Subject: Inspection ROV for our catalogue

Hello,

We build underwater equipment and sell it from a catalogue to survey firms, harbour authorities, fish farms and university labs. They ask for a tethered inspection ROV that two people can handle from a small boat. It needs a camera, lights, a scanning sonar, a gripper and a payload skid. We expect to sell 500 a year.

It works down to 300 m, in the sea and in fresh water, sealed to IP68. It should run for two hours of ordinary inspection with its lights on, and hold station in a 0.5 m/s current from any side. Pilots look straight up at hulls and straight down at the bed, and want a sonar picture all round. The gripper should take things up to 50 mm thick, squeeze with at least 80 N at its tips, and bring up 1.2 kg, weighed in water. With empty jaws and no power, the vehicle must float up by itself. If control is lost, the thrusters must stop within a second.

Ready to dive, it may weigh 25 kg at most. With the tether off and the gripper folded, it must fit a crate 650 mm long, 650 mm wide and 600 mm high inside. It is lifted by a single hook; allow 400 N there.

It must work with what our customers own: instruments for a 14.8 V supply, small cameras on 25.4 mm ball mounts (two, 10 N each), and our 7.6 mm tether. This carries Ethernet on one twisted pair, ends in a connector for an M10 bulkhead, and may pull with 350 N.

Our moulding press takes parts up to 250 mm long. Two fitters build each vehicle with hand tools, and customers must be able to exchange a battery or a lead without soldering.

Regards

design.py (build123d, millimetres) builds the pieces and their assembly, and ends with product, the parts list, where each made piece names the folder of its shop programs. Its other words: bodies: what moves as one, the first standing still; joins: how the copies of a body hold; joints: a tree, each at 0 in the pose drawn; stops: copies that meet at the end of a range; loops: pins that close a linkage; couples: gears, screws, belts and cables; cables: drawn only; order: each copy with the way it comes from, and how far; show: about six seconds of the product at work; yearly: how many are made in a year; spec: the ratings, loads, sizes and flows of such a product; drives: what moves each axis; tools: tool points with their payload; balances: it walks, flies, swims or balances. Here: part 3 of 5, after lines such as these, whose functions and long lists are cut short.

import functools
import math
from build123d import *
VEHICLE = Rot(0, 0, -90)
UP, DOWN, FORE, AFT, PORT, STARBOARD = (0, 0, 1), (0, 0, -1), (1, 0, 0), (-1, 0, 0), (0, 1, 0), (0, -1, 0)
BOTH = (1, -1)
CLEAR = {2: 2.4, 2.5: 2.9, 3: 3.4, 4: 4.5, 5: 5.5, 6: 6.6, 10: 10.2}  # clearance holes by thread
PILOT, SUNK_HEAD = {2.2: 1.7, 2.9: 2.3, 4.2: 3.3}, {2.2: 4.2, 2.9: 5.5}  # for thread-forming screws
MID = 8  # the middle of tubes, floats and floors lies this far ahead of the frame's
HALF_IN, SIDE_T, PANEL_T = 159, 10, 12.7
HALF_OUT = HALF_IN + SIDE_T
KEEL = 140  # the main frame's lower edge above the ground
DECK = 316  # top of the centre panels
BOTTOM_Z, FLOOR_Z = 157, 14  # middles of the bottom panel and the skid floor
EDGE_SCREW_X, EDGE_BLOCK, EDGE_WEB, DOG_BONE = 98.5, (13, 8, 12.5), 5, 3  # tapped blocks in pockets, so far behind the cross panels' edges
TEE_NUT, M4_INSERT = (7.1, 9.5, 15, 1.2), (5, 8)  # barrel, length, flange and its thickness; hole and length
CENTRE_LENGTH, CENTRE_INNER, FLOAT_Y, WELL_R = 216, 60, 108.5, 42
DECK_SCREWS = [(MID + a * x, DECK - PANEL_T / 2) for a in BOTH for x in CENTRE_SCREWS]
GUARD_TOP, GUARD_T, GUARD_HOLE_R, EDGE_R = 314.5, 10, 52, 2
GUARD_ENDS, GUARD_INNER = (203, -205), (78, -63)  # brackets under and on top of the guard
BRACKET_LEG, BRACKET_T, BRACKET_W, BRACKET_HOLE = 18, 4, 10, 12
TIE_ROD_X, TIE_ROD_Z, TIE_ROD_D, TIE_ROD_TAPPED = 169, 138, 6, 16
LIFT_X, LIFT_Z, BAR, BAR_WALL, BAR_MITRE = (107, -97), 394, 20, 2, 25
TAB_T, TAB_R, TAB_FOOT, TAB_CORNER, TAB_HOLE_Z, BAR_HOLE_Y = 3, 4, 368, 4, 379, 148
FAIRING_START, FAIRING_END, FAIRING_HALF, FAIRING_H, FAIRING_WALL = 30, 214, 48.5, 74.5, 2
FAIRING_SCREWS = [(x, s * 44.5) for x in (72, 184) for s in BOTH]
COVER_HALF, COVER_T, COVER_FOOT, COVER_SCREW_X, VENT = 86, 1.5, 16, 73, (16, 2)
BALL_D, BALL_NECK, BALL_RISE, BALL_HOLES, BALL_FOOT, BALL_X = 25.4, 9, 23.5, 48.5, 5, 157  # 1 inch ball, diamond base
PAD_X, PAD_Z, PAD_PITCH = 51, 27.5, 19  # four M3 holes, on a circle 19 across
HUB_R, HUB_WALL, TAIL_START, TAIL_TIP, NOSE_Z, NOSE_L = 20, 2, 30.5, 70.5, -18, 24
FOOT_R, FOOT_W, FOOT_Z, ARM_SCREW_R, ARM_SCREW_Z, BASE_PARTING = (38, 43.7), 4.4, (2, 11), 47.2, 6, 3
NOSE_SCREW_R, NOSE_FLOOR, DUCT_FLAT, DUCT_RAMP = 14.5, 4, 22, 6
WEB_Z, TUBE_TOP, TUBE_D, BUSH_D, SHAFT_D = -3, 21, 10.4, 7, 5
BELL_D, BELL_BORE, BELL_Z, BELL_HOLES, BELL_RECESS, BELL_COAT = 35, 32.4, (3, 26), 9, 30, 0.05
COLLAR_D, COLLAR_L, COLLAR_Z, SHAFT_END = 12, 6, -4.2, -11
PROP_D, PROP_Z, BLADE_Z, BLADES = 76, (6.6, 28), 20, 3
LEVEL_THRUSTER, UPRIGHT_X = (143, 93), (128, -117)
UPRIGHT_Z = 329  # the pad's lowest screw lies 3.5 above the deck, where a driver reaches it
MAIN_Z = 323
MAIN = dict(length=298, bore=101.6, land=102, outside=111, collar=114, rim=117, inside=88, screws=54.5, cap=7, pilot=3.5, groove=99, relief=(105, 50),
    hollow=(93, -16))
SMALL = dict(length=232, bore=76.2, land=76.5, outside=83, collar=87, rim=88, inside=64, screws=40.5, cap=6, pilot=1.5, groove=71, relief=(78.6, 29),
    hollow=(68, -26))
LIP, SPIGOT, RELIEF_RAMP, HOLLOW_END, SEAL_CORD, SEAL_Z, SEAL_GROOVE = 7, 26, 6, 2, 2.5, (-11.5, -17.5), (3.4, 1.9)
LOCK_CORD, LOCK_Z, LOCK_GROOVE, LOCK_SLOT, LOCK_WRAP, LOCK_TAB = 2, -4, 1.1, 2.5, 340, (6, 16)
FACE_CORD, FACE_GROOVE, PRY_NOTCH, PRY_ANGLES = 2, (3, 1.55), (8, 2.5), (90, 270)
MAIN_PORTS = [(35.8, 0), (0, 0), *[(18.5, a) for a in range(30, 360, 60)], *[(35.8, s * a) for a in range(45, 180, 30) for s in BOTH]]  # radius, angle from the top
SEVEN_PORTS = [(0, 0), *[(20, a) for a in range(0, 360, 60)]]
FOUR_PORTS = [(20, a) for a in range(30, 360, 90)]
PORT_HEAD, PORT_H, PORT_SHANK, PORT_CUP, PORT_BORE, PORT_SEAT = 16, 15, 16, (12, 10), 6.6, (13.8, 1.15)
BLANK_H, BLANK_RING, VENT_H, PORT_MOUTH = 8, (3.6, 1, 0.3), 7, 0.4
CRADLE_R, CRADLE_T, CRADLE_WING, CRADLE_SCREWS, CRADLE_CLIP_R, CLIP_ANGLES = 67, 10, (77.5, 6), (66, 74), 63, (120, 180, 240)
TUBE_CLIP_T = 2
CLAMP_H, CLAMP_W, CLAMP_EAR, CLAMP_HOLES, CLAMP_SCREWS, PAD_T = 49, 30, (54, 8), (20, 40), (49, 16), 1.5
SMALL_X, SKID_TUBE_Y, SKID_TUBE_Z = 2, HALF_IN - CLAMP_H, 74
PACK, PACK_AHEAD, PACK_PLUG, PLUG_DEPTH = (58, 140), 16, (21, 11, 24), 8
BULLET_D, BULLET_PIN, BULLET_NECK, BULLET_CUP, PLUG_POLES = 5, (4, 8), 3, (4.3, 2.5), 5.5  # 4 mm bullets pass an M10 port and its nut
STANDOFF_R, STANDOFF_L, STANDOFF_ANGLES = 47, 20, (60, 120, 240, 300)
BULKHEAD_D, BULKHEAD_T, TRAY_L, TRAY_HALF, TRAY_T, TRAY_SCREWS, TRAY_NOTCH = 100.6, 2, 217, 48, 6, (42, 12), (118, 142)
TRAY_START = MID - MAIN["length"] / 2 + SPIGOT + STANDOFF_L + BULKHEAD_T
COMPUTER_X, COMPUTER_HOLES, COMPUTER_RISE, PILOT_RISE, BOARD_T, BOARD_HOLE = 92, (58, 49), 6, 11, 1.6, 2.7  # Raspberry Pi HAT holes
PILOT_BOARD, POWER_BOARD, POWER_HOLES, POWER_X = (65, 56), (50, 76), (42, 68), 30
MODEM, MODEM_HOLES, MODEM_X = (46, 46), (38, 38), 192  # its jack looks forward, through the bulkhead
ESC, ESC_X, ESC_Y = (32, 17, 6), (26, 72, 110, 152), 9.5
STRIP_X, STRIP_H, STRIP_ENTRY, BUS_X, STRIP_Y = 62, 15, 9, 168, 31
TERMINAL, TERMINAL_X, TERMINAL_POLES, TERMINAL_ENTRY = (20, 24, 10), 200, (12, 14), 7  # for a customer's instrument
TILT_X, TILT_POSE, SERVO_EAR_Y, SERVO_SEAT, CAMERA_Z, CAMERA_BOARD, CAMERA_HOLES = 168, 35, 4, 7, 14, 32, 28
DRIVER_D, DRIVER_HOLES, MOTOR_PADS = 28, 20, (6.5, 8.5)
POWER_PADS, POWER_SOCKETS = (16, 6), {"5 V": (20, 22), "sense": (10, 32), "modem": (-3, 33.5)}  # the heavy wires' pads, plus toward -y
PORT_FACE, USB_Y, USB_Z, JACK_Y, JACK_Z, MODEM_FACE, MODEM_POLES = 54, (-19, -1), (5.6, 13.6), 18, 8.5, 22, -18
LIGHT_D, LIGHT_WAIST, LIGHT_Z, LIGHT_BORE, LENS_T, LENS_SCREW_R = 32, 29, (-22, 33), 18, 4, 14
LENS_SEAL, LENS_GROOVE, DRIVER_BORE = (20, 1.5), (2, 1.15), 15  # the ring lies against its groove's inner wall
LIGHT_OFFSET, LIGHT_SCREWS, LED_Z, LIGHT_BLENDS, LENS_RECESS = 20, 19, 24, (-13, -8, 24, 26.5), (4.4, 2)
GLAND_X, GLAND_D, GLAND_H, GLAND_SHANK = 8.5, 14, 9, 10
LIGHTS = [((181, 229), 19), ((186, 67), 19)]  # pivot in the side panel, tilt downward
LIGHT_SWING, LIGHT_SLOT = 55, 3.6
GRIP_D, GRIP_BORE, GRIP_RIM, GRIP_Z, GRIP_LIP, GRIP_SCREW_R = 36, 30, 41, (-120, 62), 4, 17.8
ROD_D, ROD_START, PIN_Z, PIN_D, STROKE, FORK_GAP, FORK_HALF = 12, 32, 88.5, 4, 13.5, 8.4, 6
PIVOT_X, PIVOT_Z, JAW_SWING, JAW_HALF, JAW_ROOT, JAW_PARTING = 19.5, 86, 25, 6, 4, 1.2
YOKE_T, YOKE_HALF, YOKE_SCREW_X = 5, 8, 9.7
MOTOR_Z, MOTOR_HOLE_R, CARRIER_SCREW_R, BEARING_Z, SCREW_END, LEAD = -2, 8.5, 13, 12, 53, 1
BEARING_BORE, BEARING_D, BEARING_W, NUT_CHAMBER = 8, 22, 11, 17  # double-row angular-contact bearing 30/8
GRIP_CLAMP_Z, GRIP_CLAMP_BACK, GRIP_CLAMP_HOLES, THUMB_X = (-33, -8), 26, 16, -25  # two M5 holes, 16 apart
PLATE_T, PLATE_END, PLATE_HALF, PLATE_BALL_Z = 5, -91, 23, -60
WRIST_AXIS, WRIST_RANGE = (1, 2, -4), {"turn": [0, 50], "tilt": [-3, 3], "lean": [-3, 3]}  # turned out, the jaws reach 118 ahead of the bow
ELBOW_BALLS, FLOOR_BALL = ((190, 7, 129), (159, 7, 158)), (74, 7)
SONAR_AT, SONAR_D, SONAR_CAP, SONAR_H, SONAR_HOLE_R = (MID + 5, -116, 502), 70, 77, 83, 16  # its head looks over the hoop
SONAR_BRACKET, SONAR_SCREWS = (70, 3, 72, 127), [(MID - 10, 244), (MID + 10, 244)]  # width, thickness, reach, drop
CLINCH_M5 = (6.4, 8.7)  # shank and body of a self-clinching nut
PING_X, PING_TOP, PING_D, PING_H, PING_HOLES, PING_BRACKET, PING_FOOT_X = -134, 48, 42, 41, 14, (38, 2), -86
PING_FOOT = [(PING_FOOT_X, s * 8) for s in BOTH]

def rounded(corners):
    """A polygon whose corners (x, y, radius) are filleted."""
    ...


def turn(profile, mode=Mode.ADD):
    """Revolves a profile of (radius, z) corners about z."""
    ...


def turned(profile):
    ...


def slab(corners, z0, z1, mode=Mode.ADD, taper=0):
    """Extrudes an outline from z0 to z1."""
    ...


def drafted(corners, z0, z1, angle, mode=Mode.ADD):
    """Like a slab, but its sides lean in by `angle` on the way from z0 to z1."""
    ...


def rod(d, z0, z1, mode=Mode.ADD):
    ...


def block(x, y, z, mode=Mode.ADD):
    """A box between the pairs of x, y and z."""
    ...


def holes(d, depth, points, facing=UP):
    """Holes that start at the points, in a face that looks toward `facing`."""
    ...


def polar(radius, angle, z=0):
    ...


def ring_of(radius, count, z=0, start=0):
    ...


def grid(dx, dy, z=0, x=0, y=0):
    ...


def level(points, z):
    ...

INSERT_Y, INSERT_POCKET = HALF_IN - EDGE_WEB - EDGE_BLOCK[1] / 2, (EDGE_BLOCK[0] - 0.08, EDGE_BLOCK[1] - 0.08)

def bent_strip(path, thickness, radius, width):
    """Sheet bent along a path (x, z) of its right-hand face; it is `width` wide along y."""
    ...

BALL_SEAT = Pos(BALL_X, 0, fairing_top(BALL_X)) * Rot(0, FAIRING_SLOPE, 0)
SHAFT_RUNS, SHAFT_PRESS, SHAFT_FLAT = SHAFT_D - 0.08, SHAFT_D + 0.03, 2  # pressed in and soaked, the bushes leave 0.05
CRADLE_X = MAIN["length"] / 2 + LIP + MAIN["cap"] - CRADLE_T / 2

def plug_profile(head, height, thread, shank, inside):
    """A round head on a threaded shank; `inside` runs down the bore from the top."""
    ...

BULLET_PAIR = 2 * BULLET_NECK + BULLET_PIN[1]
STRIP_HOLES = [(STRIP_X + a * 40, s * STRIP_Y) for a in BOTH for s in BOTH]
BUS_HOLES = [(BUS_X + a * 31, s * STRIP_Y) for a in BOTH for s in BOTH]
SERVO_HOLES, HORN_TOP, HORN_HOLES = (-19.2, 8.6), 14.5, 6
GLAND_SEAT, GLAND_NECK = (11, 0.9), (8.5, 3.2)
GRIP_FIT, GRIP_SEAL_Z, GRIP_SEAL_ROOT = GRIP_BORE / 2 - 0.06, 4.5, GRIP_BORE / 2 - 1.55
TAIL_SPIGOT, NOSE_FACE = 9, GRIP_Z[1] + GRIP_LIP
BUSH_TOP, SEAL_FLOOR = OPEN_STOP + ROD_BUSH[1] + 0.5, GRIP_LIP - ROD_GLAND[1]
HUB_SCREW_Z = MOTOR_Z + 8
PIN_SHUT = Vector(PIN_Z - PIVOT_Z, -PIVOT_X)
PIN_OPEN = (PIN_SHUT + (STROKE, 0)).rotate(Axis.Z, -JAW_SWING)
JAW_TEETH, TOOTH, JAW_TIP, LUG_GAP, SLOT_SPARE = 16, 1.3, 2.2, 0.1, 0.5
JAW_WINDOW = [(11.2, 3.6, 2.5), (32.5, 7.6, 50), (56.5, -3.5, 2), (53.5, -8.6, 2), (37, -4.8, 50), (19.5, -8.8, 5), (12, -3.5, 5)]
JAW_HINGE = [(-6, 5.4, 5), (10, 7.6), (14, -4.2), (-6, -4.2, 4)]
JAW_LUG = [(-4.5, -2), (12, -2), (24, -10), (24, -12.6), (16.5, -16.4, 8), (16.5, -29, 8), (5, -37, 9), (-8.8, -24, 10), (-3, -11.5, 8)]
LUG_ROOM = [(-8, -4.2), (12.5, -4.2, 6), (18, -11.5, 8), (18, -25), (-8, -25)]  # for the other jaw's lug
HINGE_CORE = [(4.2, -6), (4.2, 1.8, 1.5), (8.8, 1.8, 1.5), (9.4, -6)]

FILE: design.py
def make_jaw():
    """x along the rod and y outward from the pivot. The two jaws are alike; their lugs pass each other. The pin never meets the slot's ends."""
    bite = Edge.make_three_point_arc((24.5, -12.4), (39, -10.6), (65, -18))
    teeth = [tuple(bite @ (k / 2 / JAW_TEETH) - Vector(0, TOOTH * (k % 2)))[:2] for k in range(2 * JAW_TEETH + 1)]
    blade = [(8, 7.5, 1), (33, 12, 62), (63, -3.5, 25), (70, -PIVOT_X), (66.3, -PIVOT_X), *teeth[::-1], (15, -16.5, 1.5), (11.5, -11, 3), (8, -5)]
    with BuildPart() as jaw:
        for z, root in ((JAW_HALF, JAW_ROOT), (-JAW_HALF, -JAW_ROOT)):
            drafted(blade, JAW_PARTING, z, 0.6)
            drafted(JAW_HINGE, JAW_PARTING, root, 0.6)
        for pocket in (LUG_ROOM, HINGE_CORE):
            drafted(pocket, LUG_GAP, -JAW_HALF - 1, -0.6, Mode.SUBTRACT)
        for z in (JAW_ROOT, LUG_GAP):
            drafted(JAW_LUG, JAW_PARTING, z, 0.6)
        for z in (JAW_HALF + 1, -JAW_HALF - 1):
            drafted(JAW_WINDOW, JAW_PARTING, z, -0.6, Mode.SUBTRACT)
        for z0, z1 in ((JAW_PARTING + JAW_TIP, JAW_HALF + 1), (JAW_PARTING - JAW_TIP, -JAW_HALF - 1)):  # the thinner tip
            drafted([(61, 3), (55, -20), (75, -22), (75, 3)], z0, z1, -1, Mode.SUBTRACT)
        with BuildSketch():
            SlotCenterPoint((PIN_SHUT + PIN_OPEN) / 2, PIN_OPEN + (PIN_OPEN - PIN_SHUT).normalized() * SLOT_SPARE, PIN_D + 0.2)
        extrude(amount=JAW_ROOT, mode=Mode.SUBTRACT)
        holes(3.2, 2 * JAW_ROOT, [(0, 0, JAW_ROOT)])
    return jaw.part


GRIP_CLAMP_MID, GRIP_CLAMP_EAR = sum(GRIP_CLAMP_Z) / 2, 8


def gripper_clamp(ear_hole):
    """A half of the gripper's clamp: x toward the plate, y away from the split."""
    half = (GRIP_CLAMP_Z[1] - GRIP_CLAMP_Z[0]) / 2
    with BuildPart() as clamp:
        slab([(GRIP_CLAMP_BACK, 0.5), (GRIP_CLAMP_BACK, 14), (13, 22.5), (-10, 22.5), (-18, GRIP_CLAMP_EAR, 5.5), (-30, GRIP_CLAMP_EAR), (-30, 0.5)],
            -half, half)
        rod(GRIP_D, -half, half, Mode.SUBTRACT)
        holes(ear_hole, GRIP_CLAMP_EAR, [(THUMB_X, GRIP_CLAMP_EAR, 0)], PORT)
        holes(5, 12, [(GRIP_CLAMP_BACK, GRIP_CLAMP_HOLES / 2, 0)], FORE)
    return clamp.part


def make_upper_gripper_clamp():
    return gripper_clamp(CLEAR[5])


def make_lower_gripper_clamp():
    return gripper_clamp(5)


THUMB_R, THUMB_NECK, THUMB_TOP = 6, 11, 19  # the head is knurled
THUMB_PROFILE = plug_profile(8, THUMB_NECK, 5, 16, [])[:3] + [(4, 0), (4, THUMB_NECK), (THUMB_R - 0.5, THUMB_NECK), (THUMB_R, THUMB_NECK + 0.5),
    (THUMB_R, THUMB_TOP - 0.5), (THUMB_R - 0.5, THUMB_TOP), (0, THUMB_TOP), (0, -16)]


def make_thumbscrew():
    with BuildPart() as thumbscrew:
        turn(THUMB_PROFILE)
        block((-0.75, 0.75), (-8, 8), (THUMB_TOP - 2, THUMB_TOP), Mode.SUBTRACT)
    return thumbscrew.part


def make_gripper_plate():
    """x along the gripper."""
    with BuildPart() as plate:
        end = GRIP_CLAMP_Z[1]
        slab([(end, -PLATE_HALF, 1), (end, PLATE_HALF, 1), (-68, PLATE_HALF, 2), (PLATE_END, 7, 3), (PLATE_END, -7, 3), (-68, -PLATE_HALF, 2)], 0,
            PLATE_T)
        holes(CLEAR[5], PLATE_T, [(GRIP_CLAMP_MID, s * GRIP_CLAMP_HOLES / 2, PLATE_T) for s in BOTH])
        holes(4, PLATE_T, [(PLATE_BALL_Z + s * BALL_HOLES / 2, 0, PLATE_T) for s in BOTH])
    return plate.part


def make_gripper_motor():
    with BuildPart() as motor:
        turn([(2.1, -4.1), (2.1, 2), (6, 2), (6, 0), (11, 0), (11, -18), (10.6, -18), (10.6, -18.6), (10.95, -18.6), (10.95, -50.1, 0.6),
            (3.5, -50.1), (3.5, -52), (0, -52), (0, -4.1)])
        holes(2.5, 4, ring_of(MOTOR_HOLE_R, 4))
        for s in BOTH:
            block((-1, 1), (s * 7, s * 7.5), (-56, -50))
    return motor.part


def make_gripper_motor_shaft():
    with BuildPart() as shaft:
        rod(4, -4, 12)
        block((1.5, 3), (-3, 3), (4, 12), Mode.SUBTRACT)
    return shaft.part


# ======== Ball mounts

def make_ball_base():
    with BuildPart() as base:
        slab([(-41, 0, 6), (0, -17, 14), (41, 0, 6), (0, 17, 14)], 0, BALL_FOOT)
        fillet(base.edges().group_by(Axis.Z)[-1], 1)
        turn([(0, BALL_FOOT), (9, BALL_FOOT), (BALL_NECK / 2, BALL_FOOT + 2, 2), (BALL_NECK / 2, BALL_RISE), (0, BALL_RISE)])
        with Locations((0, 0, BALL_RISE)):
            Sphere(BALL_D / 2)
        holes(4.8, BALL_FOOT, [(s * BALL_HOLES / 2, 0, BALL_FOOT) for s in BOTH])
    return base.part


def make_double_ball():
    span = math.dist(*ELBOW_BALLS)
    with BuildPart() as ball:
        rod(BALL_NECK, 0, span)
        with Locations((0, 0, 0), (0, 0, span)):
            Sphere(BALL_D / 2)
    return ball.part


NECK_WAY, UNDER_NECK = (Vector(ELBOW_BALLS[1]) - ELBOW_BALLS[0]).normalized(), Vector(TIE_ROD_X, ELBOW_BALLS[0][1], TIE_ROD_Z)
LASHING = NECK_WAY * (UNDER_NECK - ELBOW_BALLS[0]).dot(NECK_WAY) + ELBOW_BALLS[0]
NECK_TO_ROD = (UNDER_NECK - LASHING).length


def make_arm_tie():
    """Two ties pass over the elbow's neck (along z) and round the tie rod (along x) on both sides of it."""
    r, wide, thick = BALL_NECK / 2, 3.6, 0.9
    with BuildPart() as tie:
        slab([(-r - thick, -r - thick, r + 0.8), (r + thick, -r - thick, r + 0.8), (r + thick, NECK_TO_ROD), (-r - thick, NECK_TO_ROD)], -wide, wide)
        rod(BALL_NECK, -wide, wide, Mode.SUBTRACT)
        block((-r, r), (0, 20), (-wide, wide), Mode.SUBTRACT)
        for s in BOTH:
            block((s * (r + 0.1), s * (r + 5)), (-3, 2), (-wide, 1.4))  # heads
        with Locations(Pos(0, NECK_TO_ROD, 0) * Rot(0, 90, 0)):
            for s in BOTH:
                rod(TIE_ROD_D + 2 * thick, s * r, s * (r + wide))
            rod(TIE_ROD_D, -10, 10, Mode.SUBTRACT)
    return tie.part


ARM_BOSS = 15


def socket_arm(span, hole):
    """One cheek of a double socket arm: x between the balls, z along the clamping screw."""
    with BuildPart() as arm:
        half = span / 2
        outline = [(-half - 16, 0), (half + 16, 0), (half + 16, 16, 15.9), (half - 10, 16, 20), (half - 24, 13.5, 20), (24 - half, 13.5, 20),
            (10 - half, 16, 20), (-half - 16, 16, 15.9)]
        revolve(rounded(outline), Axis.X)
        rod(16, 0, ARM_BOSS)
        block((-100, 100), (-20, 20), (-20, 1), Mode.SUBTRACT)
        for s in BOTH:
            block((s * (half - 11), s * 100), (-20, 20), (0, 7), Mode.SUBTRACT)
            with Locations((s * half, 0, 0)):
                Sphere(BALL_D / 2, rotation=(90, 0, 0), mode=Mode.SUBTRACT)
        holes(hole, ARM_BOSS, [(0, 0, ARM_BOSS)])
    return arm.part


def make_wing_knob():
    with BuildPart() as knob:
        rod(6, -28, 0)
        rod(16, 0, 9)
        slab([(-20, -3.5, 2.5), (0, -8, 12), (20, -3.5, 2.5), (20, 3.5, 2.5), (0, 8, 12), (-20, 3.5, 2.5)], 7, 19)
    return knob.part


# ======== Sonars

SONAR_BAND, SONAR_KEY = (38, 50), 4


def make_sonar_housing():
    with BuildPart() as housing:
        turn([(0, 0), (SONAR_D / 2, 0, 2.5), (SONAR_D / 2, SONAR_BAND[0]), (SONAR_D / 2 - 4, SONAR_BAND[0]), (SONAR_D / 2 - 4, 8), (0, 8)])
        holes(3, 6, ring_of(SONAR_HOLE_R, 4, 0, 45), DOWN)
        with Locations(Plane((-SONAR_D / 2 + 2, 0, 16), z_dir=AFT).location):
            rod(12, 0, 13)
        block((-SONAR_D / 2, 2 - SONAR_D / 2), (-12, 12), (SONAR_BAND[0] - 3, SONAR_BAND[0]), Mode.SUBTRACT)  # the slot for its locking cord
    return housing.part


def make_sonar_band():
    low, high = SONAR_BAND
    with BuildPart() as band:
        turn([(3.05, low), (SONAR_D / 2, low), (SONAR_D / 2 + 1, low + 2), (SONAR_CAP / 2 - 1.2, high - 3), (SONAR_CAP / 2, high - 1),
            (SONAR_CAP / 2, high), (3.05, high)])
        holes(SONAR_KEY, 6, [(-SONAR_CAP / 2, 0, z) for z in (low + 1, high - 0.5)], AFT)  # the notches that key it
    return band.part


def make_sonar_cap():
    r, low = SONAR_CAP / 2, SONAR_BAND[1]
    return turned([(r, low), (r, low + 12, 100), (r - 2.5, SONAR_H, 5), (0, SONAR_H), (0, SONAR_H - 3), (r - 5.3, SONAR_H - 3, 2), (r - 3, low)])


def make_sonar_stepper():
    with BuildPart() as stepper:
        slab([(x, y, 4) for x, y in ((-17.5, -17.5), (17.5, -17.5), (17.5, 17.5), (-17.5, 17.5))], 16, SONAR_BAND[0])
        holes(6.1, 20, [(0, 0, SONAR_BAND[0])])
    return stepper.part


def make_sonar_transducer():
    with BuildPart() as head:
        rod(6, 18.1, 60)
        rod(16, SONAR_BAND[1] + 0.5, 57)  # slip ring
        block((-6, 8), (-28, 28), (58, 74))
    return head.part


SONAR_PATH = [(0, -SONAR_BRACKET[3]), (0, 0), (-SONAR_BRACKET[2], 0)]


def make_sonar_bracket():
    """x outboard from the side panel's inner face; z = 0 carries the sonar."""
    width, thick = SONAR_BRACKET[:2]
    with BuildPart() as bracket:
        bent_strip(SONAR_PATH, thick, 4, width)
        holes(CLINCH_M5[0], thick, [(0, x - MID, h + KEEL - SONAR_AT[2]) for x, h in SONAR_SCREWS], FORE)
        holes(CLEAR[3], thick, [(-SONAR_AT[1] - HALF_IN + x, SONAR_AT[0] - MID + y, 0) for x, y, _ in ring_of(SONAR_HOLE_R, 4, 0, 45)])
    return bracket.part


def make_altimeter():
    with BuildPart() as altimeter:
        turn([(0, 0), (PING_D / 2, 0, 2), (PING_D / 2, -28), (PING_D / 2 + 1, -29), (PING_D / 2 + 1, -PING_H + 7), (0, -PING_H + 7)])
        holes(3, 6, grid(PING_HOLES, PING_HOLES))
        with Locations(Plane((0, -PING_D / 2 + 2, -14), z_dir=STARBOARD).location):
            rod(12, 0, 15)
    return altimeter.part


def make_altimeter_face():
    return turned([(0, -PING_H + 7), (PING_D / 2, -PING_H + 7), (PING_D / 2, -PING_H, 2), (0, -PING_H)])


FLOOR_TOP = FLOOR_Z + PANEL_T / 2
PING_NOSE = PING_BRACKET[0] / 2 - 1
PING_PATH = [(PING_X - PING_NOSE, PING_TOP), (PING_X + 29, PING_TOP), (PING_X + 29, FLOOR_TOP), (PING_FOOT_X + 8, FLOOR_TOP)]

def make_altimeter_bracket():
    width, thick = PING_BRACKET
    with BuildPart() as bracket:
        bent_strip(PING_PATH, thick, 2, width)
        fillet(bracket.edges().filter_by(Axis.Z).group_by(Axis.X)[0], PING_NOSE)
        holes(CLEAR[3], thick, grid(PING_HOLES, PING_HOLES, PING_TOP + thick, PING_X))
        holes(CLEAR[4], thick, level(PING_FOOT, FLOOR_TOP + thick))
    return bracket.part


# ======== Standard parts

def hexagon(across, z0, z1, mode=Mode.ADD):
    slab(ring_of(across / math.sqrt(3), 6), z0, z1, mode)


@functools.cache
def make_screw(standard, d, length):
    """The origin lies under the head, or on top of a countersunk or set screw."""
    r, tip = d / 2, 0.12 * d
    shank = [(0, -length), (r - tip, -length), (r, -length + tip), (r, 0)]
    key = {2: 1.5, 2.5: 2, 3: 2.5, 4: 3, 5: 4}.get(d)
    with BuildPart() as screw:
        if standard == "ISO4762":
            head = {2: 3.8, 2.5: 4.5, 3: 5.5, 4: 7}[d] / 2
            turn(shank + [(head, 0), (head, 0.9 * d), (head - 0.08 * d, d), (0, d)])
            hexagon(key, 0.45 * d, d, Mode.SUBTRACT)
        elif standard == "ISO7380":
            head, high = {2.5: 4.7, 3: 5.7, 4: 7.6, 5: 9.5}[d] / 2, 0.55 * d
            turn(shank + [(head, 0), (head, 0.15 * high), (0.72 * head, 0.85 * high, 0.5 * d), (0.42 * head, high), (0, high)])
            hexagon(0.6 * d, 0.35 * high, high, Mode.SUBTRACT)
        elif standard == "ISO4026":
            turn(shank + [(0, 0)])
            hexagon(d / 2, -0.39 * length, 0, Mode.SUBTRACT)
        elif standard == "CSK":
            head = SUNK_HEAD[d] / 2
            turn([(0, -length), (0.3, -length), (r, -length + 1.5), (r, r - head), (head, 0), (0, 0)])
            block((-1.1, 1.1), (-0.25, 0.25), (-0.7, 0), Mode.SUBTRACT)
            block((-0.25, 0.25), (-1.1, 1.1), (-0.7, 0), Mode.SUBTRACT)
        else:
            if standard == "TAPPING":
                shank, head, high = [(0, -length), (0.1 * d, -length), (r, -length + 0.8 * d), (r, 0)], 0.95 * d, 0.83 * d
            else:
                head, high = d, {2.5: 2.1, 4: 3.1}[d]
            turn(shank + [(head, 0), (head, high, 0.5 * high), (0, high)])
            for x, y in ((0.5, 0.1), (0.1, 0.5)):
                block((-x * d, x * d), (-y * d, y * d), (0.45 * high, high), Mode.SUBTRACT)
    return screw.part


def make_nut(d, across, high, collar=0):
    with BuildPart() as nut:
        hexagon(across, 0, high)
        if collar:
            turn([(0, high), (0.47 * across, high), (0.4 * across, collar), (0, collar)])
        rod(d, 0, max(high, collar), Mode.SUBTRACT)
    return nut.part


def make_clinch_nut():
    shank, body = CLINCH_M5
    return turned([(2.5, -0.9), (shank / 2, -0.9), (shank / 2, 0), (body / 2, 0), (body / 2, 2), (2.5, 2)])


def make_tee_nut():
    barrel, length, flange, thick = TEE_NUT
    return turned([(2.5, -length), (barrel / 2 - 0.4, -length), (barrel / 2, 0.8 - length), (barrel / 2, 0), (flange / 2, 0), (flange / 2, thick),
        (2.5, thick)])


def make_standoff(d, across, length):
    with BuildPart() as standoff:
        hexagon(across, 0, length)
        rod(d, -6, 0)
        holes(d, min(6, length - 1), [(0, 0, length)])
    return standoff.part


def make_o_ring(bore, cord):
    with BuildPart() as ring:
        Torus((bore + cord) / 2, cord / 2)
    return ring.part


def make_dowel(d, length):
    return turned([(0, 0), (0.4 * d, 0), (d / 2, 0.1 * d), (d / 2, length - 0.1 * d), (0.4 * d, length), (0, length)])


# ======== Where each copy stands, and the order in which it is fitted

PLACES, COPIES, JOINS, ORDER, BODIES, SCREWS, O_RINGS = {}, [], [], [], {"frame": []}, {}, {}
JOINTS, STOPS, DRIVES, CABLES = [], [], [], []


def frame(origin, z=UP, x=None):
    return VEHICLE * Plane(origin, x_dir=x, z_dir=z).location


def facing(origin, z, x=None):
    return Plane(origin, x_dir=x, z_dir=z).location


def point(at, p=(0, 0, 0)):
    return list((at * Pos(p)).position)


def way(at, d=UP):
    return list(((at * Pos(d)).position - at.position).normalized())


def moves(*shifts):
    return [point(VEHICLE, shift) for shift in shifts]


def place(name, at, body=None):
    PLACES.setdefault(name, []).append(at)
    copy = f"{name}-{len(PLACES[name])}"
    COPIES.append(copy)
    if body:
        BODIES.setdefault(body, []).append(copy)
    return copy


def step(steps, put, side, travel, **how):
    steps.append({"put": put, **(how or {"from": side, "travel": travel})})


def fit(steps, name, *places, side=UP, travel=30, body=None, **how):
    """Fits copies of a piece; each comes from `side`, in its own axes. Returns the copy, or the list of them."""
    names, by_side = [place(name, at, body) for at in places], {}
    for copy, at in zip(names, places):
        by_side.setdefault(tuple(round(v, 5) + 0.0 for v in way(at, side)), []).append(copy)
    for direction, put in by_side.items():
        step(steps, put, list(direction), travel, **how)
    return names if len(names) > 1 else names[0]


def screws(steps, standard, d, length, places, body=None, **how):
    kind = {"ISO4762": "Cap screw", "ISO7380": "Button screw", "ISO7045": "Pan screw", "ISO4026": "Set screw", "TAPPING": "Tapping screw",
        "CSK": "Countersunk screw"}[standard]
    name = f"{kind} {'' if standard in ('TAPPING', 'CSK') else 'M'}{d}x{length}"
    SCREWS[name] = (standard, d, length)
    return fit(steps, name, *places, travel=length + 6, body=body, **how)


def o_rings(steps, bore, cord, places, side=UP, travel=30):
    O_RINGS[f"O ring {bore}x{cord}"] = (bore, cord)
    return fit(steps, f"O ring {bore}x{cord}", *places, side=side, travel=travel)


def group(steps, name, own, side=None, travel=None, **how):
    ORDER.append({"group": name, "steps": own})
    step(steps, ["@" + name], side, travel, **how)


def each(at, points, z=UP):
    return [at * facing(p, z) for p in points]


def on_side(s, x, z, inside=False):
    return frame((x, s * (HALF_IN if inside else HALF_OUT), z), (0, -s if inside else s, 0))


def side_place(s, z):
    return frame((0, HALF_OUT if s > 0 else -HALF_IN, z), STARBOARD, FORE)


def thruster(steps, number, at, right_hand, side, clocked):
    """Builds a thruster aside and brings it to its place; `clocked` turns the motor in its duct, to aim the lead."""
    own, rotor, duct, body = [], [], [], f"propeller {number}"
    motor = at * Rot(0, 0, clocked)
    base, stator = fit(own, "Motor base", motor), fit(own, "Stator", motor)
    leaving = motor * Rot(0, 0, 45)
    JOINS.append([fit(own, "Motor potting", leaving, in_place="poured"), base, "glue"])
    for seat in (at * Pos(0, 0, TUBE_TOP), at * facing((0, 0, WEB_Z), DOWN)):
        JOINS.append([fit(own, "Bush", seat), base, "press"])
    bell = fit(rotor, "Rotor bell", at, body=body)
    hub, magnets = (fit(rotor, name, at, side=DOWN, body=body) for name in ("Rotor hub", "Magnet ring"))
    keyed = leaving * Rot(0, 0, 180)
    shaft = fit(rotor, "Rotor shaft", keyed, travel=45, body=body)
    JOINS.extend([[stator, base, "glue"], [hub, bell, "glue"], [magnets, bell, "glue"], [shaft, hub, "press"]])
    group(own, f"rotor {number}", rotor, way(at), 45)
    fit(own, "Shaft collar", keyed * Pos(0, 0, COLLAR_Z - COLLAR_L), side=DOWN, body=body)
    screws(own, "ISO4026", 3, 4, [keyed * facing((SHAFT_FLAT + 4, 0, COLLAR_Z - COLLAR_L / 2), FORE)], body)
    own[-1]["travel"] = 24
    fit(own, "Right propeller" if right_hand else "Left propeller", at, body=body)
    screws(own, "ISO7380", 3, 6, each(at, ring_of(BELL_HOLES, 2, PROP_Z[1])), body)
    shell = fit(duct, "Duct", at)
    for insert in fit(duct, "Insert", *each(at, [(PAD_X, y, PAD_Z + z) for y, z, _ in ring_of(PAD_PITCH / 2, 4)], FORE), travel=10):
        JOINS.append([insert, shell, "press"])  # set in with heat
    group(own, f"duct {number}", duct, way(at), 50)
    fit(own, "Inlet ring", at, side=DOWN)
    screws(own, "CSK", 2.2, 8, [at * Rot(0, 0, a) * facing((ARM_SCREW_R, 0, ARM_SCREW_Z), FORE) for a in (0, 90, 180, 270)])
    nose = motor * Rot(0, 0, 135) * facing((0, 0, NOSE_Z), DOWN, FORE)
    fit(own, "Nose cone", nose)
    screws(own, "TAPPING", 2.2, 9.5, each(nose, ring_of(NOSE_SCREW_R, 2, NOSE_FLOOR)))
    own[-1]["travel"] = 35
    group(steps, f"thruster {number}", own, way(at, side), 30)
    JOINTS.append({"name": f"thruster {number}", "type": "hinge", "on": "frame", "moves": body, "at": point(at),
        "axis": way(at, UP if right_hand else DOWN)})
    DRIVES.append({"joint": f"thruster {number}", "by": [stator, magnets], "rated": 0.45, "peak": 0.58, "speed": 22800})
    THRUSTERS[number] = leaving


def pad_screws(at, grip):
    return each(at, [(PAD_X + grip, y, PAD_Z + z) for y, z, _ in ring_of(PAD_PITCH / 2, 4)], FORE)


def port(steps, at, thickness, kind):
    """Fills a cap's port; `at` lies on the cap's outer face. Without a thickness the port is tapped. Penetrators come potted on their leads."""
    o_rings(steps, 10, 1.5, [at * Pos(0, 0, -PORT_SEAT[1] / 2)], travel=10)
    name = {"blank": "Blank", "vent": "Vent bolt", "relief": "Relief valve", "tether": "Tether tail", "depth": "Depth sensor",
        "power": "Power penetrator", "gripper": "Gripper penetrator"}.get(kind, "Penetrator")
    if "enetrator" in name:
        lead, resin = [], {"thruster": "Thruster potting", "power": "Power potting"}.get(kind, "Signal potting")
        body = fit(lead, name, at)
        JOINS.append([fit(lead, resin, at, in_place="poured"), body, "glue"])
        group(steps, "lead of " + body, lead, way(at), 25)
    else:
        fit(steps, name, at, travel=25)
    if thickness:
        fit(steps, "Port nut", at * facing((0, 0, -thickness), DOWN), travel=14)
    if kind == "vent":
        o_rings(steps, 6, 1.5, [at * Pos(0, 0, VENT_H - PORT_SEAT[1] / 2)], travel=10)
        fit(steps, "Vent plug", at * Pos(0, 0, VENT_H), travel=20)


def bullets(steps, at, seat, socket_first):
    """A mated pair: the first is soldered into `seat`, or to a core, and the second to the core that plugs on. Their springs hold"""
    first, second = ("Bullet socket", "Bullet pin")[::1 if socket_first else -1]
    fixed = fit(steps, first, at, travel=12)
    JOINS.append([fit(steps, second, at * facing((0, 0, BULLET_PAIR), DOWN), side=DOWN, travel=12), fixed, "press"])
    if seat:
        JOINS.append([fixed, seat, "solder"])


def tube_end(at, size, name, cap_name, fillings=(), ports=(), spin=0, clipped=()):
    """Steps that build a flange with its seals, and its cap or dome."""
    own = []
    fit(own, name, at * Rot(0, 0, spin))
    o_rings(own, round(size["land"] - 2 * SEAL_GROOVE[1] - 0.7), SEAL_CORD, [at * Pos(0, 0, z) for z in SEAL_Z[:1]], DOWN)
    o_rings(own, round(size["land"] - 2 * SEAL_GROOVE[1] - 0.7), SEAL_CORD, [at * Pos(0, 0, z) for z in SEAL_Z[1:]], DOWN)
    o_rings(own, size["groove"] - FACE_CORD, FACE_CORD, [at * Pos(0, 0, LIP - FACE_GROOVE[1] / 2)], travel=10)
    seat = at * Rot(0, 0, spin) * Pos(0, 0, LIP)
    if cap_name == "Dome":
        fit(own, "Dome", seat)
        fit(own, "Dome ring", seat, travel=60)
    elif ports:
        lid = []
        fit(lid, cap_name, seat)
        for (radius, angle), kind in zip(ports, fillings):
            port(lid, seat * Pos(polar(radius, angle, size["cap"])), size["cap"] + size["pilot"], kind)
        group(own, f"{cap_name} {len(PLACES[cap_name])}".lower(), lid, way(at), 30)
    else:
        fit(own, cap_name, seat)
    screws(own, "ISO4762", 3, 12, each(seat, [polar(size["screws"], a, size["cap"]) for a in range(0, 360, 60) if a not in clipped]))
    return own


def lock(steps, name, tube, size, end):
    fit(steps, name, tube * Pos(0, 0, end * (size["length"] / 2 + LOCK_Z)), in_place="threaded")


def small_tube(y, z):
    """A 3 inch tube's place, and the way that its axis points; the cords' tabs point up, on the inboard side."""
    hand = -1 if y > 0 else 1
    return frame((SMALL_X, y, z), (hand, 0, 0), (0, hand, 0)), hand


def shut(steps, name, y, z, end, cap, fillings=(), ports=(), spin=0):
    """Shuts the front (1) or the rear (-1) of a 3 inch tube; returns the cap's outer face."""
    (tube, hand), at = small_tube(y, z), frame((SMALL_X + end * SMALL["length"] / 2, y, z), (end, 0, 0), UP)
    group(steps, name, tube_end(at, SMALL, "Battery flange", cap, fillings, ports, spin), way(at), 40)
    lock(steps, "Small locking cord", tube, SMALL, end * hand)
    return at * Rot(0, 0, spin) * Pos(0, 0, LIP + SMALL["cap"])


def battery_tube(steps, name, y, z, back, spin=0):
    """A 3 inch tube in its clamp, still open at the rear; `back` is the way to the panel that carries it."""
    own = []
    fit(own, "Battery tube", small_tube(y, z)[0])
    shut(own, name + " front", y, z, 1, "Plain cap", spin=spin)
    halves = [frame((MID, y, z), FORE, Vector(back).cross(Vector(FORE)) * s) for s in BOTH]
    for k, at in enumerate(halves):
        shell = []
        clamp = fit(shell, "Tube clamp", at)
        JOINS.append([fit(shell, "Clamp pad", at, side=STARBOARD, travel=60), clamp, "glue"])
        group(own, f"{name} clamp {k + 1}", shell, way(at, PORT), 60)
        JOINS.append([clamp.replace("Tube clamp", "Clamp pad"), f"Battery tube-{len(PLACES['Battery tube'])}", "clamp"])
    for at in halves:
        screws(own, "ISO4762", 3, 14, each(at, [(-CLAMP_SCREWS[0], CLAMP_EAR[1], k * CLAMP_SCREWS[1] / 2) for k in BOTH], PORT))
    group(steps, name, own, way(VEHICLE, tuple(-v for v in back)), 100)
    return halves[0]


def batteries(steps):
    """The packs go in last. Feed and link are plugged to them, and to each other, before the flanges go home."""
    caps = {-1: ("Four port cap", ("blank", "power", "relief", "power"), FOUR_PORTS, 30),
            1: ("Seven port cap", ("relief", "blank", "power", "blank", "blank", "blank", "blank"), SEVEN_PORTS, 0)}
    for s in (-1, 1):
        load, at = [], frame((SMALL_X + PACK_AHEAD, s * SKID_TUBE_Y, SKID_TUBE_Z), AFT, PORT)
        pack, seat = fit(load, "Battery pack", at), at * Pos(0, 0, PACK[1] / 2 - PLUG_DEPTH)
        adapter = fit(load, "Battery plug", seat)
        JOINS.append([adapter, pack, "press"])  # its sprung contacts hold it
        for k in BOTH:  # plus is a socket and minus a pin, so that they can't be crossed
            bullets(load, seat * Pos(k * PLUG_POLES, 0, PACK_PLUG[2]), adapter, k < 0)
        JOINS.append([fit(load, "Pull strap", at, in_place="tied"), pack, "glue"])
        fit(load, "Front pack pad", at * facing((0, 0, -PACK[1] / 2), DOWN))
        fit(load, "Rear pack pad", at * Pos(0, 0, PACK[1] / 2), travel=80)
        group(steps, f"{SIDES[s]} pack", load, way(at), 230)
        if s < 0:
            pair = []
            bullets(pair, SERIES_PAIR, None, True)
            group(steps, "series pair", pair, way(at), 40)
        SKID_CAPS[s] = shut(steps, f"{SIDES[s]} battery rear", s * SKID_TUBE_Y, SKID_TUBE_Z, -1, *caps[s])


def clamp_screws(at, grip):
    return each(at, [(y, CLAMP_H + grip, x) for x, y, _ in grid(*CLAMP_HOLES)], PORT)


def light(steps, s, pivot, tilt, last):
    at = frame((pivot[0], s * (HALF_OUT + LIGHT_OFFSET), KEEL + pivot[1]), (polar(1, tilt)[0], 0, -polar(1, tilt)[1]), (0, -s, 0))
    own = []
    body = fit(own, "Light body", at)
    glands = each(at, ring_of(GLAND_X, 2, LIGHT_Z[0], 90), DOWN)[::s]
    o_rings(own, 8, 1.2, [g * Pos(0, 0, -GLAND_SEAT[1] / 2) for g in glands], travel=10)
    for k, gland in enumerate(fit(own, "Light gland", *glands, travel=15)):
        JOINS.append([fit(own, "Blind potting" if last and not k else "Gland potting", glands[k], in_place="poured"), gland, "glue"])
    led = fit(own, "LED module", at * Pos(0, 0, LED_Z))
    JOINS.extend([[led, body, "glue"], [fit(own, "Reflector", at * Pos(0, 0, LED_Z)), led, "glue"]])
    o_rings(own, *LENS_SEAL, [at * Pos(0, 0, LIGHT_Z[1] - LENS_GROOVE[1] / 2)], travel=10)
    fit(own, "Light lens", at * Pos(0, 0, LIGHT_Z[1]))
    screws(own, "ISO4762", 2, 6, each(at, ring_of(LENS_SCREW_R, 4, LIGHT_Z[1] + LENS_T - LENS_RECESS[1], 45)))
    saddle = fit(own, "Light saddle", at, side=FORE)
    tie = fit(own, "Light tie", at, in_place="tied")
    JOINS.extend([[tie, body, "tie"], [tie, saddle, "tie"]])
    group(steps, f"light {len(PLACES['Light body'])}", own, way(at, AFT), 30)
    pair = screws(steps, "ISO7380" if last else "ISO4762", 3, 14, each(at, [(LIGHT_OFFSET + SIDE_T, 0, z) for z in (0, LIGHT_SCREWS)], FORE))
    if not last:  # the lower lights swing in a slot, and the two screws clamp them
        name, panel = f"{SIDES[s]} light", f"Side panel-{1 + (s > 0)}"
        BODIES[name] = [copy for done in own for copy in done["put"]] + pair
        play = round(math.degrees((LIGHT_SLOT - 3) / 2 / LIGHT_SCREWS), 1)
        ends = [-tilt - play, LIGHT_SWING - tilt + play]
        JOINTS.append({"name": name, "type": "hinge", "on": "frame", "moves": name, "at": point(at, (LIGHT_OFFSET, 0, 0)), "axis": way(VEHICLE, PORT),
            "range": ends, "holds_by": [saddle, panel]})
        STOPS.extend({"joint": name, "at": end, "between": [pair[1], panel]} for end in ends)
    return glands


def edge_inserts(steps, panel, sides, spots):
    places = [frame((x, s * INSERT_Y, z), UP, FORE) for s in sides for x, z in spots]
    JOINS.extend([insert, panel, "press"] for insert in fit(steps, "Edge insert", *places, travel=15))


def edge_screws(steps, s, spots):
    fit(steps, "Edge sleeve", *[frame((x, s * (HALF_IN - EDGE_WEB), z), (0, s, 0)) for x, z in spots], travel=20)
    screws(steps, "ISO7380", 5, 25, [on_side(s, x, z) for x, z in spots])


def side_wall(steps, s):
    """A side panel gets its nuts while it lies open on the bench."""
    own = []
    panel = fit(own, "Side panel", side_place(s, KEEL))
    nuts = fit(own, "Tee nut M5", *[on_side(s, x, TAB_HOLE_Z, True) for x in LIFT_X], travel=15)
    nuts += fit(own, "Insert M4", *[on_side(s, x, GUARD_TOP + BRACKET_HOLE) for x in GUARD_INNER], travel=15)
    JOINS.extend([nut, panel, "press"] for nut in nuts)
    group(steps, f"{SIDES[s]} side", own, way(VEHICLE, (0, s, 0)), 40)


def upright_thrusters(steps, s):
    """Screwed on from inside, across the deck, while that is still bare."""
    for k, x in enumerate(UPRIGHT_X):
        number = 5 + 2 * k + (s > 0)
        at = frame((x, s * (HALF_OUT + PAD_X), UPRIGHT_Z - PAD_Z), UP, (0, -s, 0))
        thruster(steps, number, at, number in (6, 7), AFT, -90 * (s > 0))
        screws(steps, "ISO7380", 3, 14, pad_screws(at, SIDE_T))


def outriggers(steps, s):
    """The guard and lights of one side."""
    corner = lambda x, z, up: frame((x, s * HALF_OUT, z), (s * up, 0, 0), (0, s, 0))
    upper, lower = [corner(x, GUARD_TOP, 1) for x in GUARD_INNER], [corner(x, GUARD_TOP - GUARD_T, -1) for x in GUARD_ENDS]
    fit(steps, "Guard bracket", *upper, side=PORT)
    screws(steps, "ISO4762", 4, 14, [at * facing((BRACKET_T, BRACKET_HOLE, 0), FORE) for at in upper])
    fit(steps, "Guard", frame((0, 0, GUARD_TOP - GUARD_T / 2), (0, 0, s), FORE), path=moves((0, 0, -20), (0, s * 90, 0)))
    fit(steps, "Guard bracket", *lower, side=FORE)
    screws(steps, "TAPPING", 2.9, 13, [at * facing((BRACKET_T, BRACKET_HOLE, 0), FORE) for at in lower])
    screws(steps, "ISO4762", 4, 16, [at * facing((BRACKET_HOLE, -GUARD_T, 0), STARBOARD) for at in upper + lower])
    LIGHT_GLANDS[s] = [light(steps, s, pivot, tilt, k == 0) for k, (pivot, tilt) in enumerate(LIGHTS)]


def deck(steps):
    """Centre panels on the cradles, with the level thrusters."""
    for a in BOTH:
        end, spots = [], [p for p in DECK_SCREWS if a * p[0] > 0]
        fit(end, "Cradle", cradle_place(a))
        for s in (-1, 1):
            pod, number = [], 1 + 2 * (a < 0) + (s > 0)
            edge_inserts(pod, fit(pod, "Centre panel", frame((MID, 0, DECK - PANEL_T / 2), (0, 0, a * s), (a, 0, 0))), [s], spots)
            at = frame((MID + a * LEVEL_THRUSTER[0], s * LEVEL_THRUSTER[1], DECK - PANEL_T - PAD_X), (a, -s, 0), UP) * Pos(0, 0, -PAD_Z)
            thruster(pod, number, at, a < 0, AFT, -90 * (s < 0))
            screws(pod, "ISO4762", 3, 16, pad_screws(at, PANEL_T))
            group(end, f"pod {number}", pod, way(VEHICLE, (0, s, 0)), 120)
            screws(end, "ISO4762", 4, 20, [frame((MID + a * CRADLE_X, s * y, DECK)) for y in CRADLE_SCREWS])
        group(steps, "bow" if a > 0 else "stern", end, path=moves((0, SIDE_T, 0), (0, 0, 200)))
        edge_screws(steps, -1, spots)


def floats(steps, s):
    """Foam under two fairings and a well cover."""
    for a in BOTH:
        well, shell = frame((MID, s * FLOAT_Y, DECK), UP, (a, 0, 0)), []
        fit(steps, "Foam block", well, travel=90)
        if a > 0:
            spots = [(k * BALL_HOLES / 2, 0) for k in BOTH]
            fit(shell, "Front fairing", well)
            fit(shell, "Ball base", well * BALL_SEAT)
            screws(shell, "ISO7045", 4, 12, each(well * BALL_SEAT, level(spots, BALL_FOOT)))
            fit(shell, "Nut M4", *each(well * BALL_SEAT, level(spots, -FAIRING_WALL), DOWN), travel=75)
            group(steps, f"{SIDES[s]} fairing", shell, way(well), 90)
        else:
            fit(steps, "Rear fairing", well, travel=90)
        for pair, out in ((FAIRING_SCREWS[:2], (0, s * 240, 0)), (FAIRING_SCREWS[2:], (a * 70, 0, 0))):
            screws(steps, "TAPPING", 2.9, 19, each(well, level(pair, -PANEL_T), DOWN), path=moves((0, 0, -24), out))
    fit(steps, "Round foam", well, travel=90)
    fit(steps, "Well cover", well, travel=80)
    screws(steps, "CSK", 2.9, 9.5, each(well, [(a * COVER_SCREW_X, 0, FAIRING_H + COVER_T) for a in BOTH]))


def cradle_place(a):
    return frame((MID + a * (CRADLE_X + CRADLE_T / 2), 0, MAIN_Z), (a, 0, 0), UP)


def electronics(steps):
    """The tray with its boards, speed controllers and camera."""
    own, at = [], frame((TRAY_START, 0, MAIN_Z), UP, FORE)
    top, under = TRAY_T / 2, lambda x, y: at * facing((x, y, -TRAY_T / 2), DOWN, FORE)
    fit(own, "Tray", at)
    for x in ESC_X:
        pair = fit(own, "Speed controller", under(x, ESC_Y)), fit(own, "Speed controller", under(x, -ESC_Y))
        tie = fit(own, "Controller tie", at * facing((x, 0, 0), FORE, PORT), in_place="tied")
        JOINS.extend([tie, piece, "tie"] for piece in pair)
    fit(own, "Terminal strip", *[under(STRIP_X, s * STRIP_Y) for s in BOTH])
    fit(own, "Bus block", *[under(BUS_X, s * STRIP_Y) for s in BOTH])
    JOINS.append([fit(own, "Instrument terminal", under(TERMINAL_X, 0)), "Tray-1", "glue"])
    screws(own, "ISO7045", 2.5, 8, [under(x, y) * Pos(0, 0, 3) for x, y in STRIP_HOLES + BUS_HOLES])
    plugs = {"Computer": [*[(kind, PORT_FACE, y, USB_Z[1]) for kind, y in zip(("Sonar plug", "USB plug"), USB_Y)],
        ("Ethernet plug", PORT_FACE, JACK_Y, JACK_Z)],
        "Tether modem": [("Ethernet plug", MODEM_FACE, 0, JACK_Z)]}
    for name, x, pattern in (("Power board", POWER_X, POWER_HOLES), ("Computer", COMPUTER_X, COMPUTER_HOLES), ("Tether modem", MODEM_X, MODEM_HOLES)):
        z = top + COMPUTER_RISE
        fit(own, "Standoff M2.5x6", *each(at, grid(*pattern, top, x)))
        board = fit(own, name, at * Pos(x, 0, z))
        for kind, ahead, y, rise in plugs.get(name, ()):  # their sprung contacts and latches hold them
            JOINS.append([fit(own, kind, at * facing((x + ahead, y, z + rise), FORE, PORT), travel=20), board, "press"])
        if name == "Power board":  # the live core of the feed ends in a socket
            for s in BOTH:
                bullets(own, at * Pos(x - POWER_PADS[0], s * POWER_PADS[1], z + BOARD_T), board, s > 0)
        if name == "Computer":
            fit(own, "Standoff M2.5x11", *each(at, grid(*pattern, z + BOARD_T, x)))
            z += BOARD_T + PILOT_RISE
            fit(own, "Autopilot board", at * Pos(x, 0, z))
        screws(own, "ISO7045", 2.5, 6, each(at, grid(*pattern, z + BOARD_T, x)))
    for x, s, ys in ((0, -1, TRAY_SCREWS[:1]), (TRAY_L, 1, TRAY_SCREWS[:1])):
        face = at * facing((x, 0, 0), (s, 0, 0), UP)
        wall = fit(own, "Bulkhead", face)
        screws(own, "ISO4762", 3, 8, each(face, [(0, k * y, BULKHEAD_T) for y in ys for k in BOTH]))
        JOINS.append([fit(own, "Leak probe", face * facing((-45, 0, 0), DOWN, FORE), side=AFT, travel=15), wall, "glue"])
    fit(own, "Servo bracket", SERVO, side=FORE)
    screws(own, "ISO4762", 3, 12, each(face, [(0, k * TRAY_SCREWS[1], BULKHEAD_T + 4) for k in BOTH]))
    tilted = SERVO * Rot(0, 0, -TILT_POSE)
    step(own, [place("Servo case", SERVO), place("Servo output", tilted, "camera")], way(SERVO), 30)
    screws(own, "TAPPING", 2.2, 9.5, each(SERVO, [(x, 0, 2.5) for x in SERVO_HOLES]))
    fit(own, "Camera bracket", tilted, travel=45, body="camera")
    screws(own, "ISO4762", 2, 5, each(tilted, ring_of(HORN_HOLES, 2, HORN_TOP + 2.5, 90)), "camera")
    lens = tilted * facing((CAMERA_Z + 5, 0, -SERVO_EAR_Y), FORE, PORT)
    fit(own, "Camera", lens, body="camera")
    screws(own, "TAPPING", 2.2, 6.5, each(lens, grid(CAMERA_HOLES, CAMERA_HOLES, BOARD_T)), "camera")
    group(steps, "tray", own, way(VEHICLE, FORE), 30)
    JOINTS.append({"name": "camera tilt", "type": "hinge", "on": "frame", "moves": "camera", "at": point(SERVO), "axis": way(SERVO, DOWN),
        "range": [-90 - TILT_POSE, 90 - TILT_POSE]})
    DRIVES.append({"joint": "camera tilt", "by": ["Servo case-1", "Servo output-1"], "rated": 0.06, "peak": 0.18, "speed": 300})


def main_housing(steps):
    half = MAIN["length"] / 2
    front, rear = (frame((MID + s * half, 0, MAIN_Z), (s, 0, 0), UP) for s in BOTH)
    own = tube_end(rear, MAIN, "Main flange", "Main cap", MAIN_FILLINGS, MAIN_PORTS, clipped=CLIP_ANGLES)
    posts = each(rear, [polar(STANDOFF_R, a, -SPIGOT) for a in STANDOFF_ANGLES], DOWN)
    fit(own, "Standoff M3x20", *posts)
    electronics(own)
    screws(own, "ISO4762", 3, 6, [at * Pos(0, 0, STANDOFF_L + BULKHEAD_T) for at in posts])
    own[-1]["travel"] = 8
    tube = frame((MID, 0, MAIN_Z), FORE, DOWN)
    fit(own, "Main tube", tube, travel=370)
    lock(own, "Main locking cord", tube, MAIN, -1)
    group(own, "dome end", tube_end(front, MAIN, "Main flange", "Dome", clipped=CLIP_ANGLES), way(front), 90)
    lock(own, "Main locking cord", tube, MAIN, 1)
    group(steps, "electronics housing", own, way(VEHICLE), 160)
    for a in BOTH:
        face = cradle_place(a)
        fit(steps, "Tube clip", *[face * Rot(0, 0, k) * Pos((CRADLE_CLIP_R + MAIN["screws"]) / 2, 0, 0) for k in CLIP_ANGLES], travel=35)
        for length, radius in ((14, MAIN["screws"]), (10, CRADLE_CLIP_R)):
            screws(steps, "ISO4762", 3, length, each(face, [polar(radius, k, TUBE_CLIP_T) for k in CLIP_ANGLES]))
            steps[-1]["travel"] = 35

def gripper(steps):
    """The gripper, its clamp, and the plate with the wrist ball."""
    own, drive, tail, at, first = [], [], [], GRIP, len(COPIES)
    spun, face = at * Rot(0, 0, 45), at * Pos(0, 0, MOTOR_Z)
    fit(drive, "Lead screw", spun, body="lead screw")
    step(drive, [place("Bearing inner ring", at * Pos(0, 0, BEARING_Z), "lead screw"), place("Bearing outer ring", at * Pos(0, 0, BEARING_Z))],
        way(at), 45)
    fit(drive, "Lock ring", at * Pos(0, 0, BEARING_Z + BEARING_W), travel=35, body="lead screw")
    motor = []
    step(motor, [place("Gripper motor", face), place("Gripper motor shaft", face * Rot(0, 0, 45), "lead screw")], way(at), 30)
    fit(motor, "Motor carrier", at)
    screws(motor, "ISO4762", 2.5, 12, each(at, ring_of(MOTOR_HOLE_R, 2, BEARING_Z - 5, 90)))
    group(motor, "lead screw", drive, way(at), 20)
    screws(motor, "ISO4026", 3, 3, [spun * facing((4.5, 0, HUB_SCREW_Z), FORE)], "lead screw")
    motor[-1]["travel"] = 16
    nose = at * Pos(0, 0, GRIP_Z[1])
    stop = fit(own, "Gripper nose", nose)
    o_rings(own, 26.5, 2, [nose * Pos(0, 0, -GRIP_SEAL_Z)], travel=15)
    JOINS.append([fit(own, "Rod bush", nose * Pos(0, 0, BUSH_TOP), side=DOWN, travel=55), stop, "press"])
    o_rings(own, 11.5, 1.5, [nose * Pos(0, 0, SEAL_FLOOR + 1)], travel=10)
    fit(own, "Rod scraper", nose * Pos(0, 0, GRIP_LIP), travel=10)
    flat = lambda z, x=0: at * facing((x, 0, z), PORT, UP)
    fit(own, "Jaw yoke", flat(NOSE_FACE), side=FORE)
    screws(own, "ISO4762", 3, 10, each(at, ring_of(YOKE_SCREW_X, 2, NOSE_FACE + YOKE_T)))
    push_rod = fit(own, "Push rod", at, travel=45, body="push rod")
    nut = fit(own, "Drive nut", at * facing((0, 0, ROD_START), DOWN, FORE), travel=35, body="push rod")
    group(own, "gripper drive", motor, way(at, DOWN), 45)
    screws(own, "ISO4762", 2, 18, each(at, ring_of(CARRIER_SCREW_R, 2, MOTOR_Z), DOWN))
    STOPS.extend([{"joint": "gripper", "at": 0, "between": ["Jaw-1", "Jaw-2"]}, {"joint": "gripper", "at": STROKE, "between": [nut, stop]}])
    for body, turn_over in (("upper jaw", 0), ("lower jaw", 180)):
        jaw = at * Rot(0, 0, turn_over) * facing((PIVOT_X, 0, PIVOT_Z), PORT, UP)
        fit(own, "Jaw", jaw, side=PORT, travel=45, body=body)
        JOINTS.append({"name": body, "type": "hinge", "on": "wrist", "moves": body, "at": point(jaw), "axis": way(jaw), "range": [0, JAW_SWING]})
        LOOPS.append({"between": [body, "push rod"], "type": "slot", "at": point(jaw, PIN_SHUT), "axis": way(jaw),
            "along": way(jaw, PIN_OPEN - PIN_SHUT)})
    screws(own, "ISO7380", 3, 16, each(at, [(s * PIVOT_X, -YOKE_HALF, PIVOT_Z) for s in BOTH], STARBOARD))
    JOINS.append([fit(own, "Jaw pin", at * facing((0, -FORK_HALF, PIN_Z), PORT), travel=20, body="push rod"), push_rod, "press"])
    body = fit(own, "Gripper body", at, side=DOWN, travel=130)
    screws(own, "ISO7380", 2.5, 8, each(nose, ring_of(GRIP_SCREW_R, 4, GRIP_LIP, 45)))
    end = at * facing((0, 0, GRIP_Z[0]), DOWN, FORE)
    fit(tail, "Gripper tail", end)
    o_rings(tail, 26.5, 2, [end * Pos(0, 0, -GRIP_SEAL_Z)], DOWN, 15)
    port(tail, end * Pos(0, 0, GRIP_LIP), 0, "gripper")
    inner = end * facing((0, 0, -TAIL_SPIGOT), DOWN, FORE)
    fit(tail, "Standoff M2.5x11", *each(inner, ring_of(DRIVER_HOLES / 2, 2)))
    fit(tail, "Gripper board", inner * Pos(0, 0, PILOT_RISE))
    screws(tail, "ISO7045", 2.5, 6, each(inner, ring_of(DRIVER_HOLES / 2, 2, PILOT_RISE + BOARD_T)))
    group(own, "gripper tail", tail, way(end), 35)
    screws(own, "ISO7380", 2.5, 8, each(end, ring_of(GRIP_SCREW_R, 4, GRIP_LIP, 45)))
    middle = GRIP_CLAMP * Pos(0, 0, GRIP_CLAMP_MID)
    for name, half in (("Lower gripper clamp", middle * Rot(180, 0, 0)), ("Upper gripper clamp", middle)):
        JOINS.append([fit(own, name, half, side=PORT), body, "clamp"])
    fit(own, "Thumbscrew", middle * facing((THUMB_X, GRIP_CLAMP_EAR, 0), PORT, FORE))
    fit(own, "Gripper plate", PLATE)
    screws(own, "ISO7380", 5, 12, each(PLATE, [(GRIP_CLAMP_MID, s * GRIP_CLAMP_HOLES / 2, PLATE_T) for s in BOTH]))
    ball = fit(own, "Ball base", PLATE * Pos(PLATE_BALL_Z, 0, PLATE_T))
    screws(own, "ISO7045", 4, 10, each(PLATE, [(PLATE_BALL_Z + s * BALL_HOLES / 2, 0, PLATE_T + BALL_FOOT) for s in BOTH]))
    group(steps, "gripper", own, way(SHORT_ARM), 30)
    BODIES["wrist"] = [copy for copy in COPIES[first:] if not any(copy in others for others in BODIES.values())]
    JOINTS.insert(0, {"name": "gripper", "type": "slide", "on": "wrist", "moves": "push rod", "at": point(at, (0, 0, PIN_Z)), "axis": way(at),
        "range": [0, STROKE]})
    JOINTS.insert(0, {"name": "wrist", "type": "ball", "on": "frame", "moves": "wrist", "at": point(VEHICLE, WRIST_BALL), "axis": way(VEHICLE, WRIST_AXIS),
        "range": WRIST_RANGE, "holds_by": ["Short arm cheek-1", ball]})
    JOINTS.append({"name": "lead screw", "type": "hinge", "on": "wrist", "moves": "lead screw", "at": point(at, (0, 0, BEARING_Z)), "axis": way(at)})
    DRIVES.append({"joint": "gripper", "by": ["Gripper motor-1", "Gripper motor shaft-1"], "rated": 190, "peak": 640, "speed": 8.3})
    return ball


def ball_arm(steps, name, at, first_ball, add_second):
    """Closes a double socket arm on a ball that is there and one that `add_second` brings."""
    far = fit(steps, name + " nut cheek", at * Rot(180, 0, 0))
    second_ball = add_second()
    near = fit(steps, name + " cheek", at)
    fit(steps, "Wing knob", at * Pos(0, 0, ARM_BOSS) * Rot(0, 0, 75), travel=35)
    JOINS.extend([cheek, ball, "clamp"] for cheek in (far, near) for ball in (first_ball, second_ball) if ball not in BODIES.get("wrist", ()))
    return second_ball
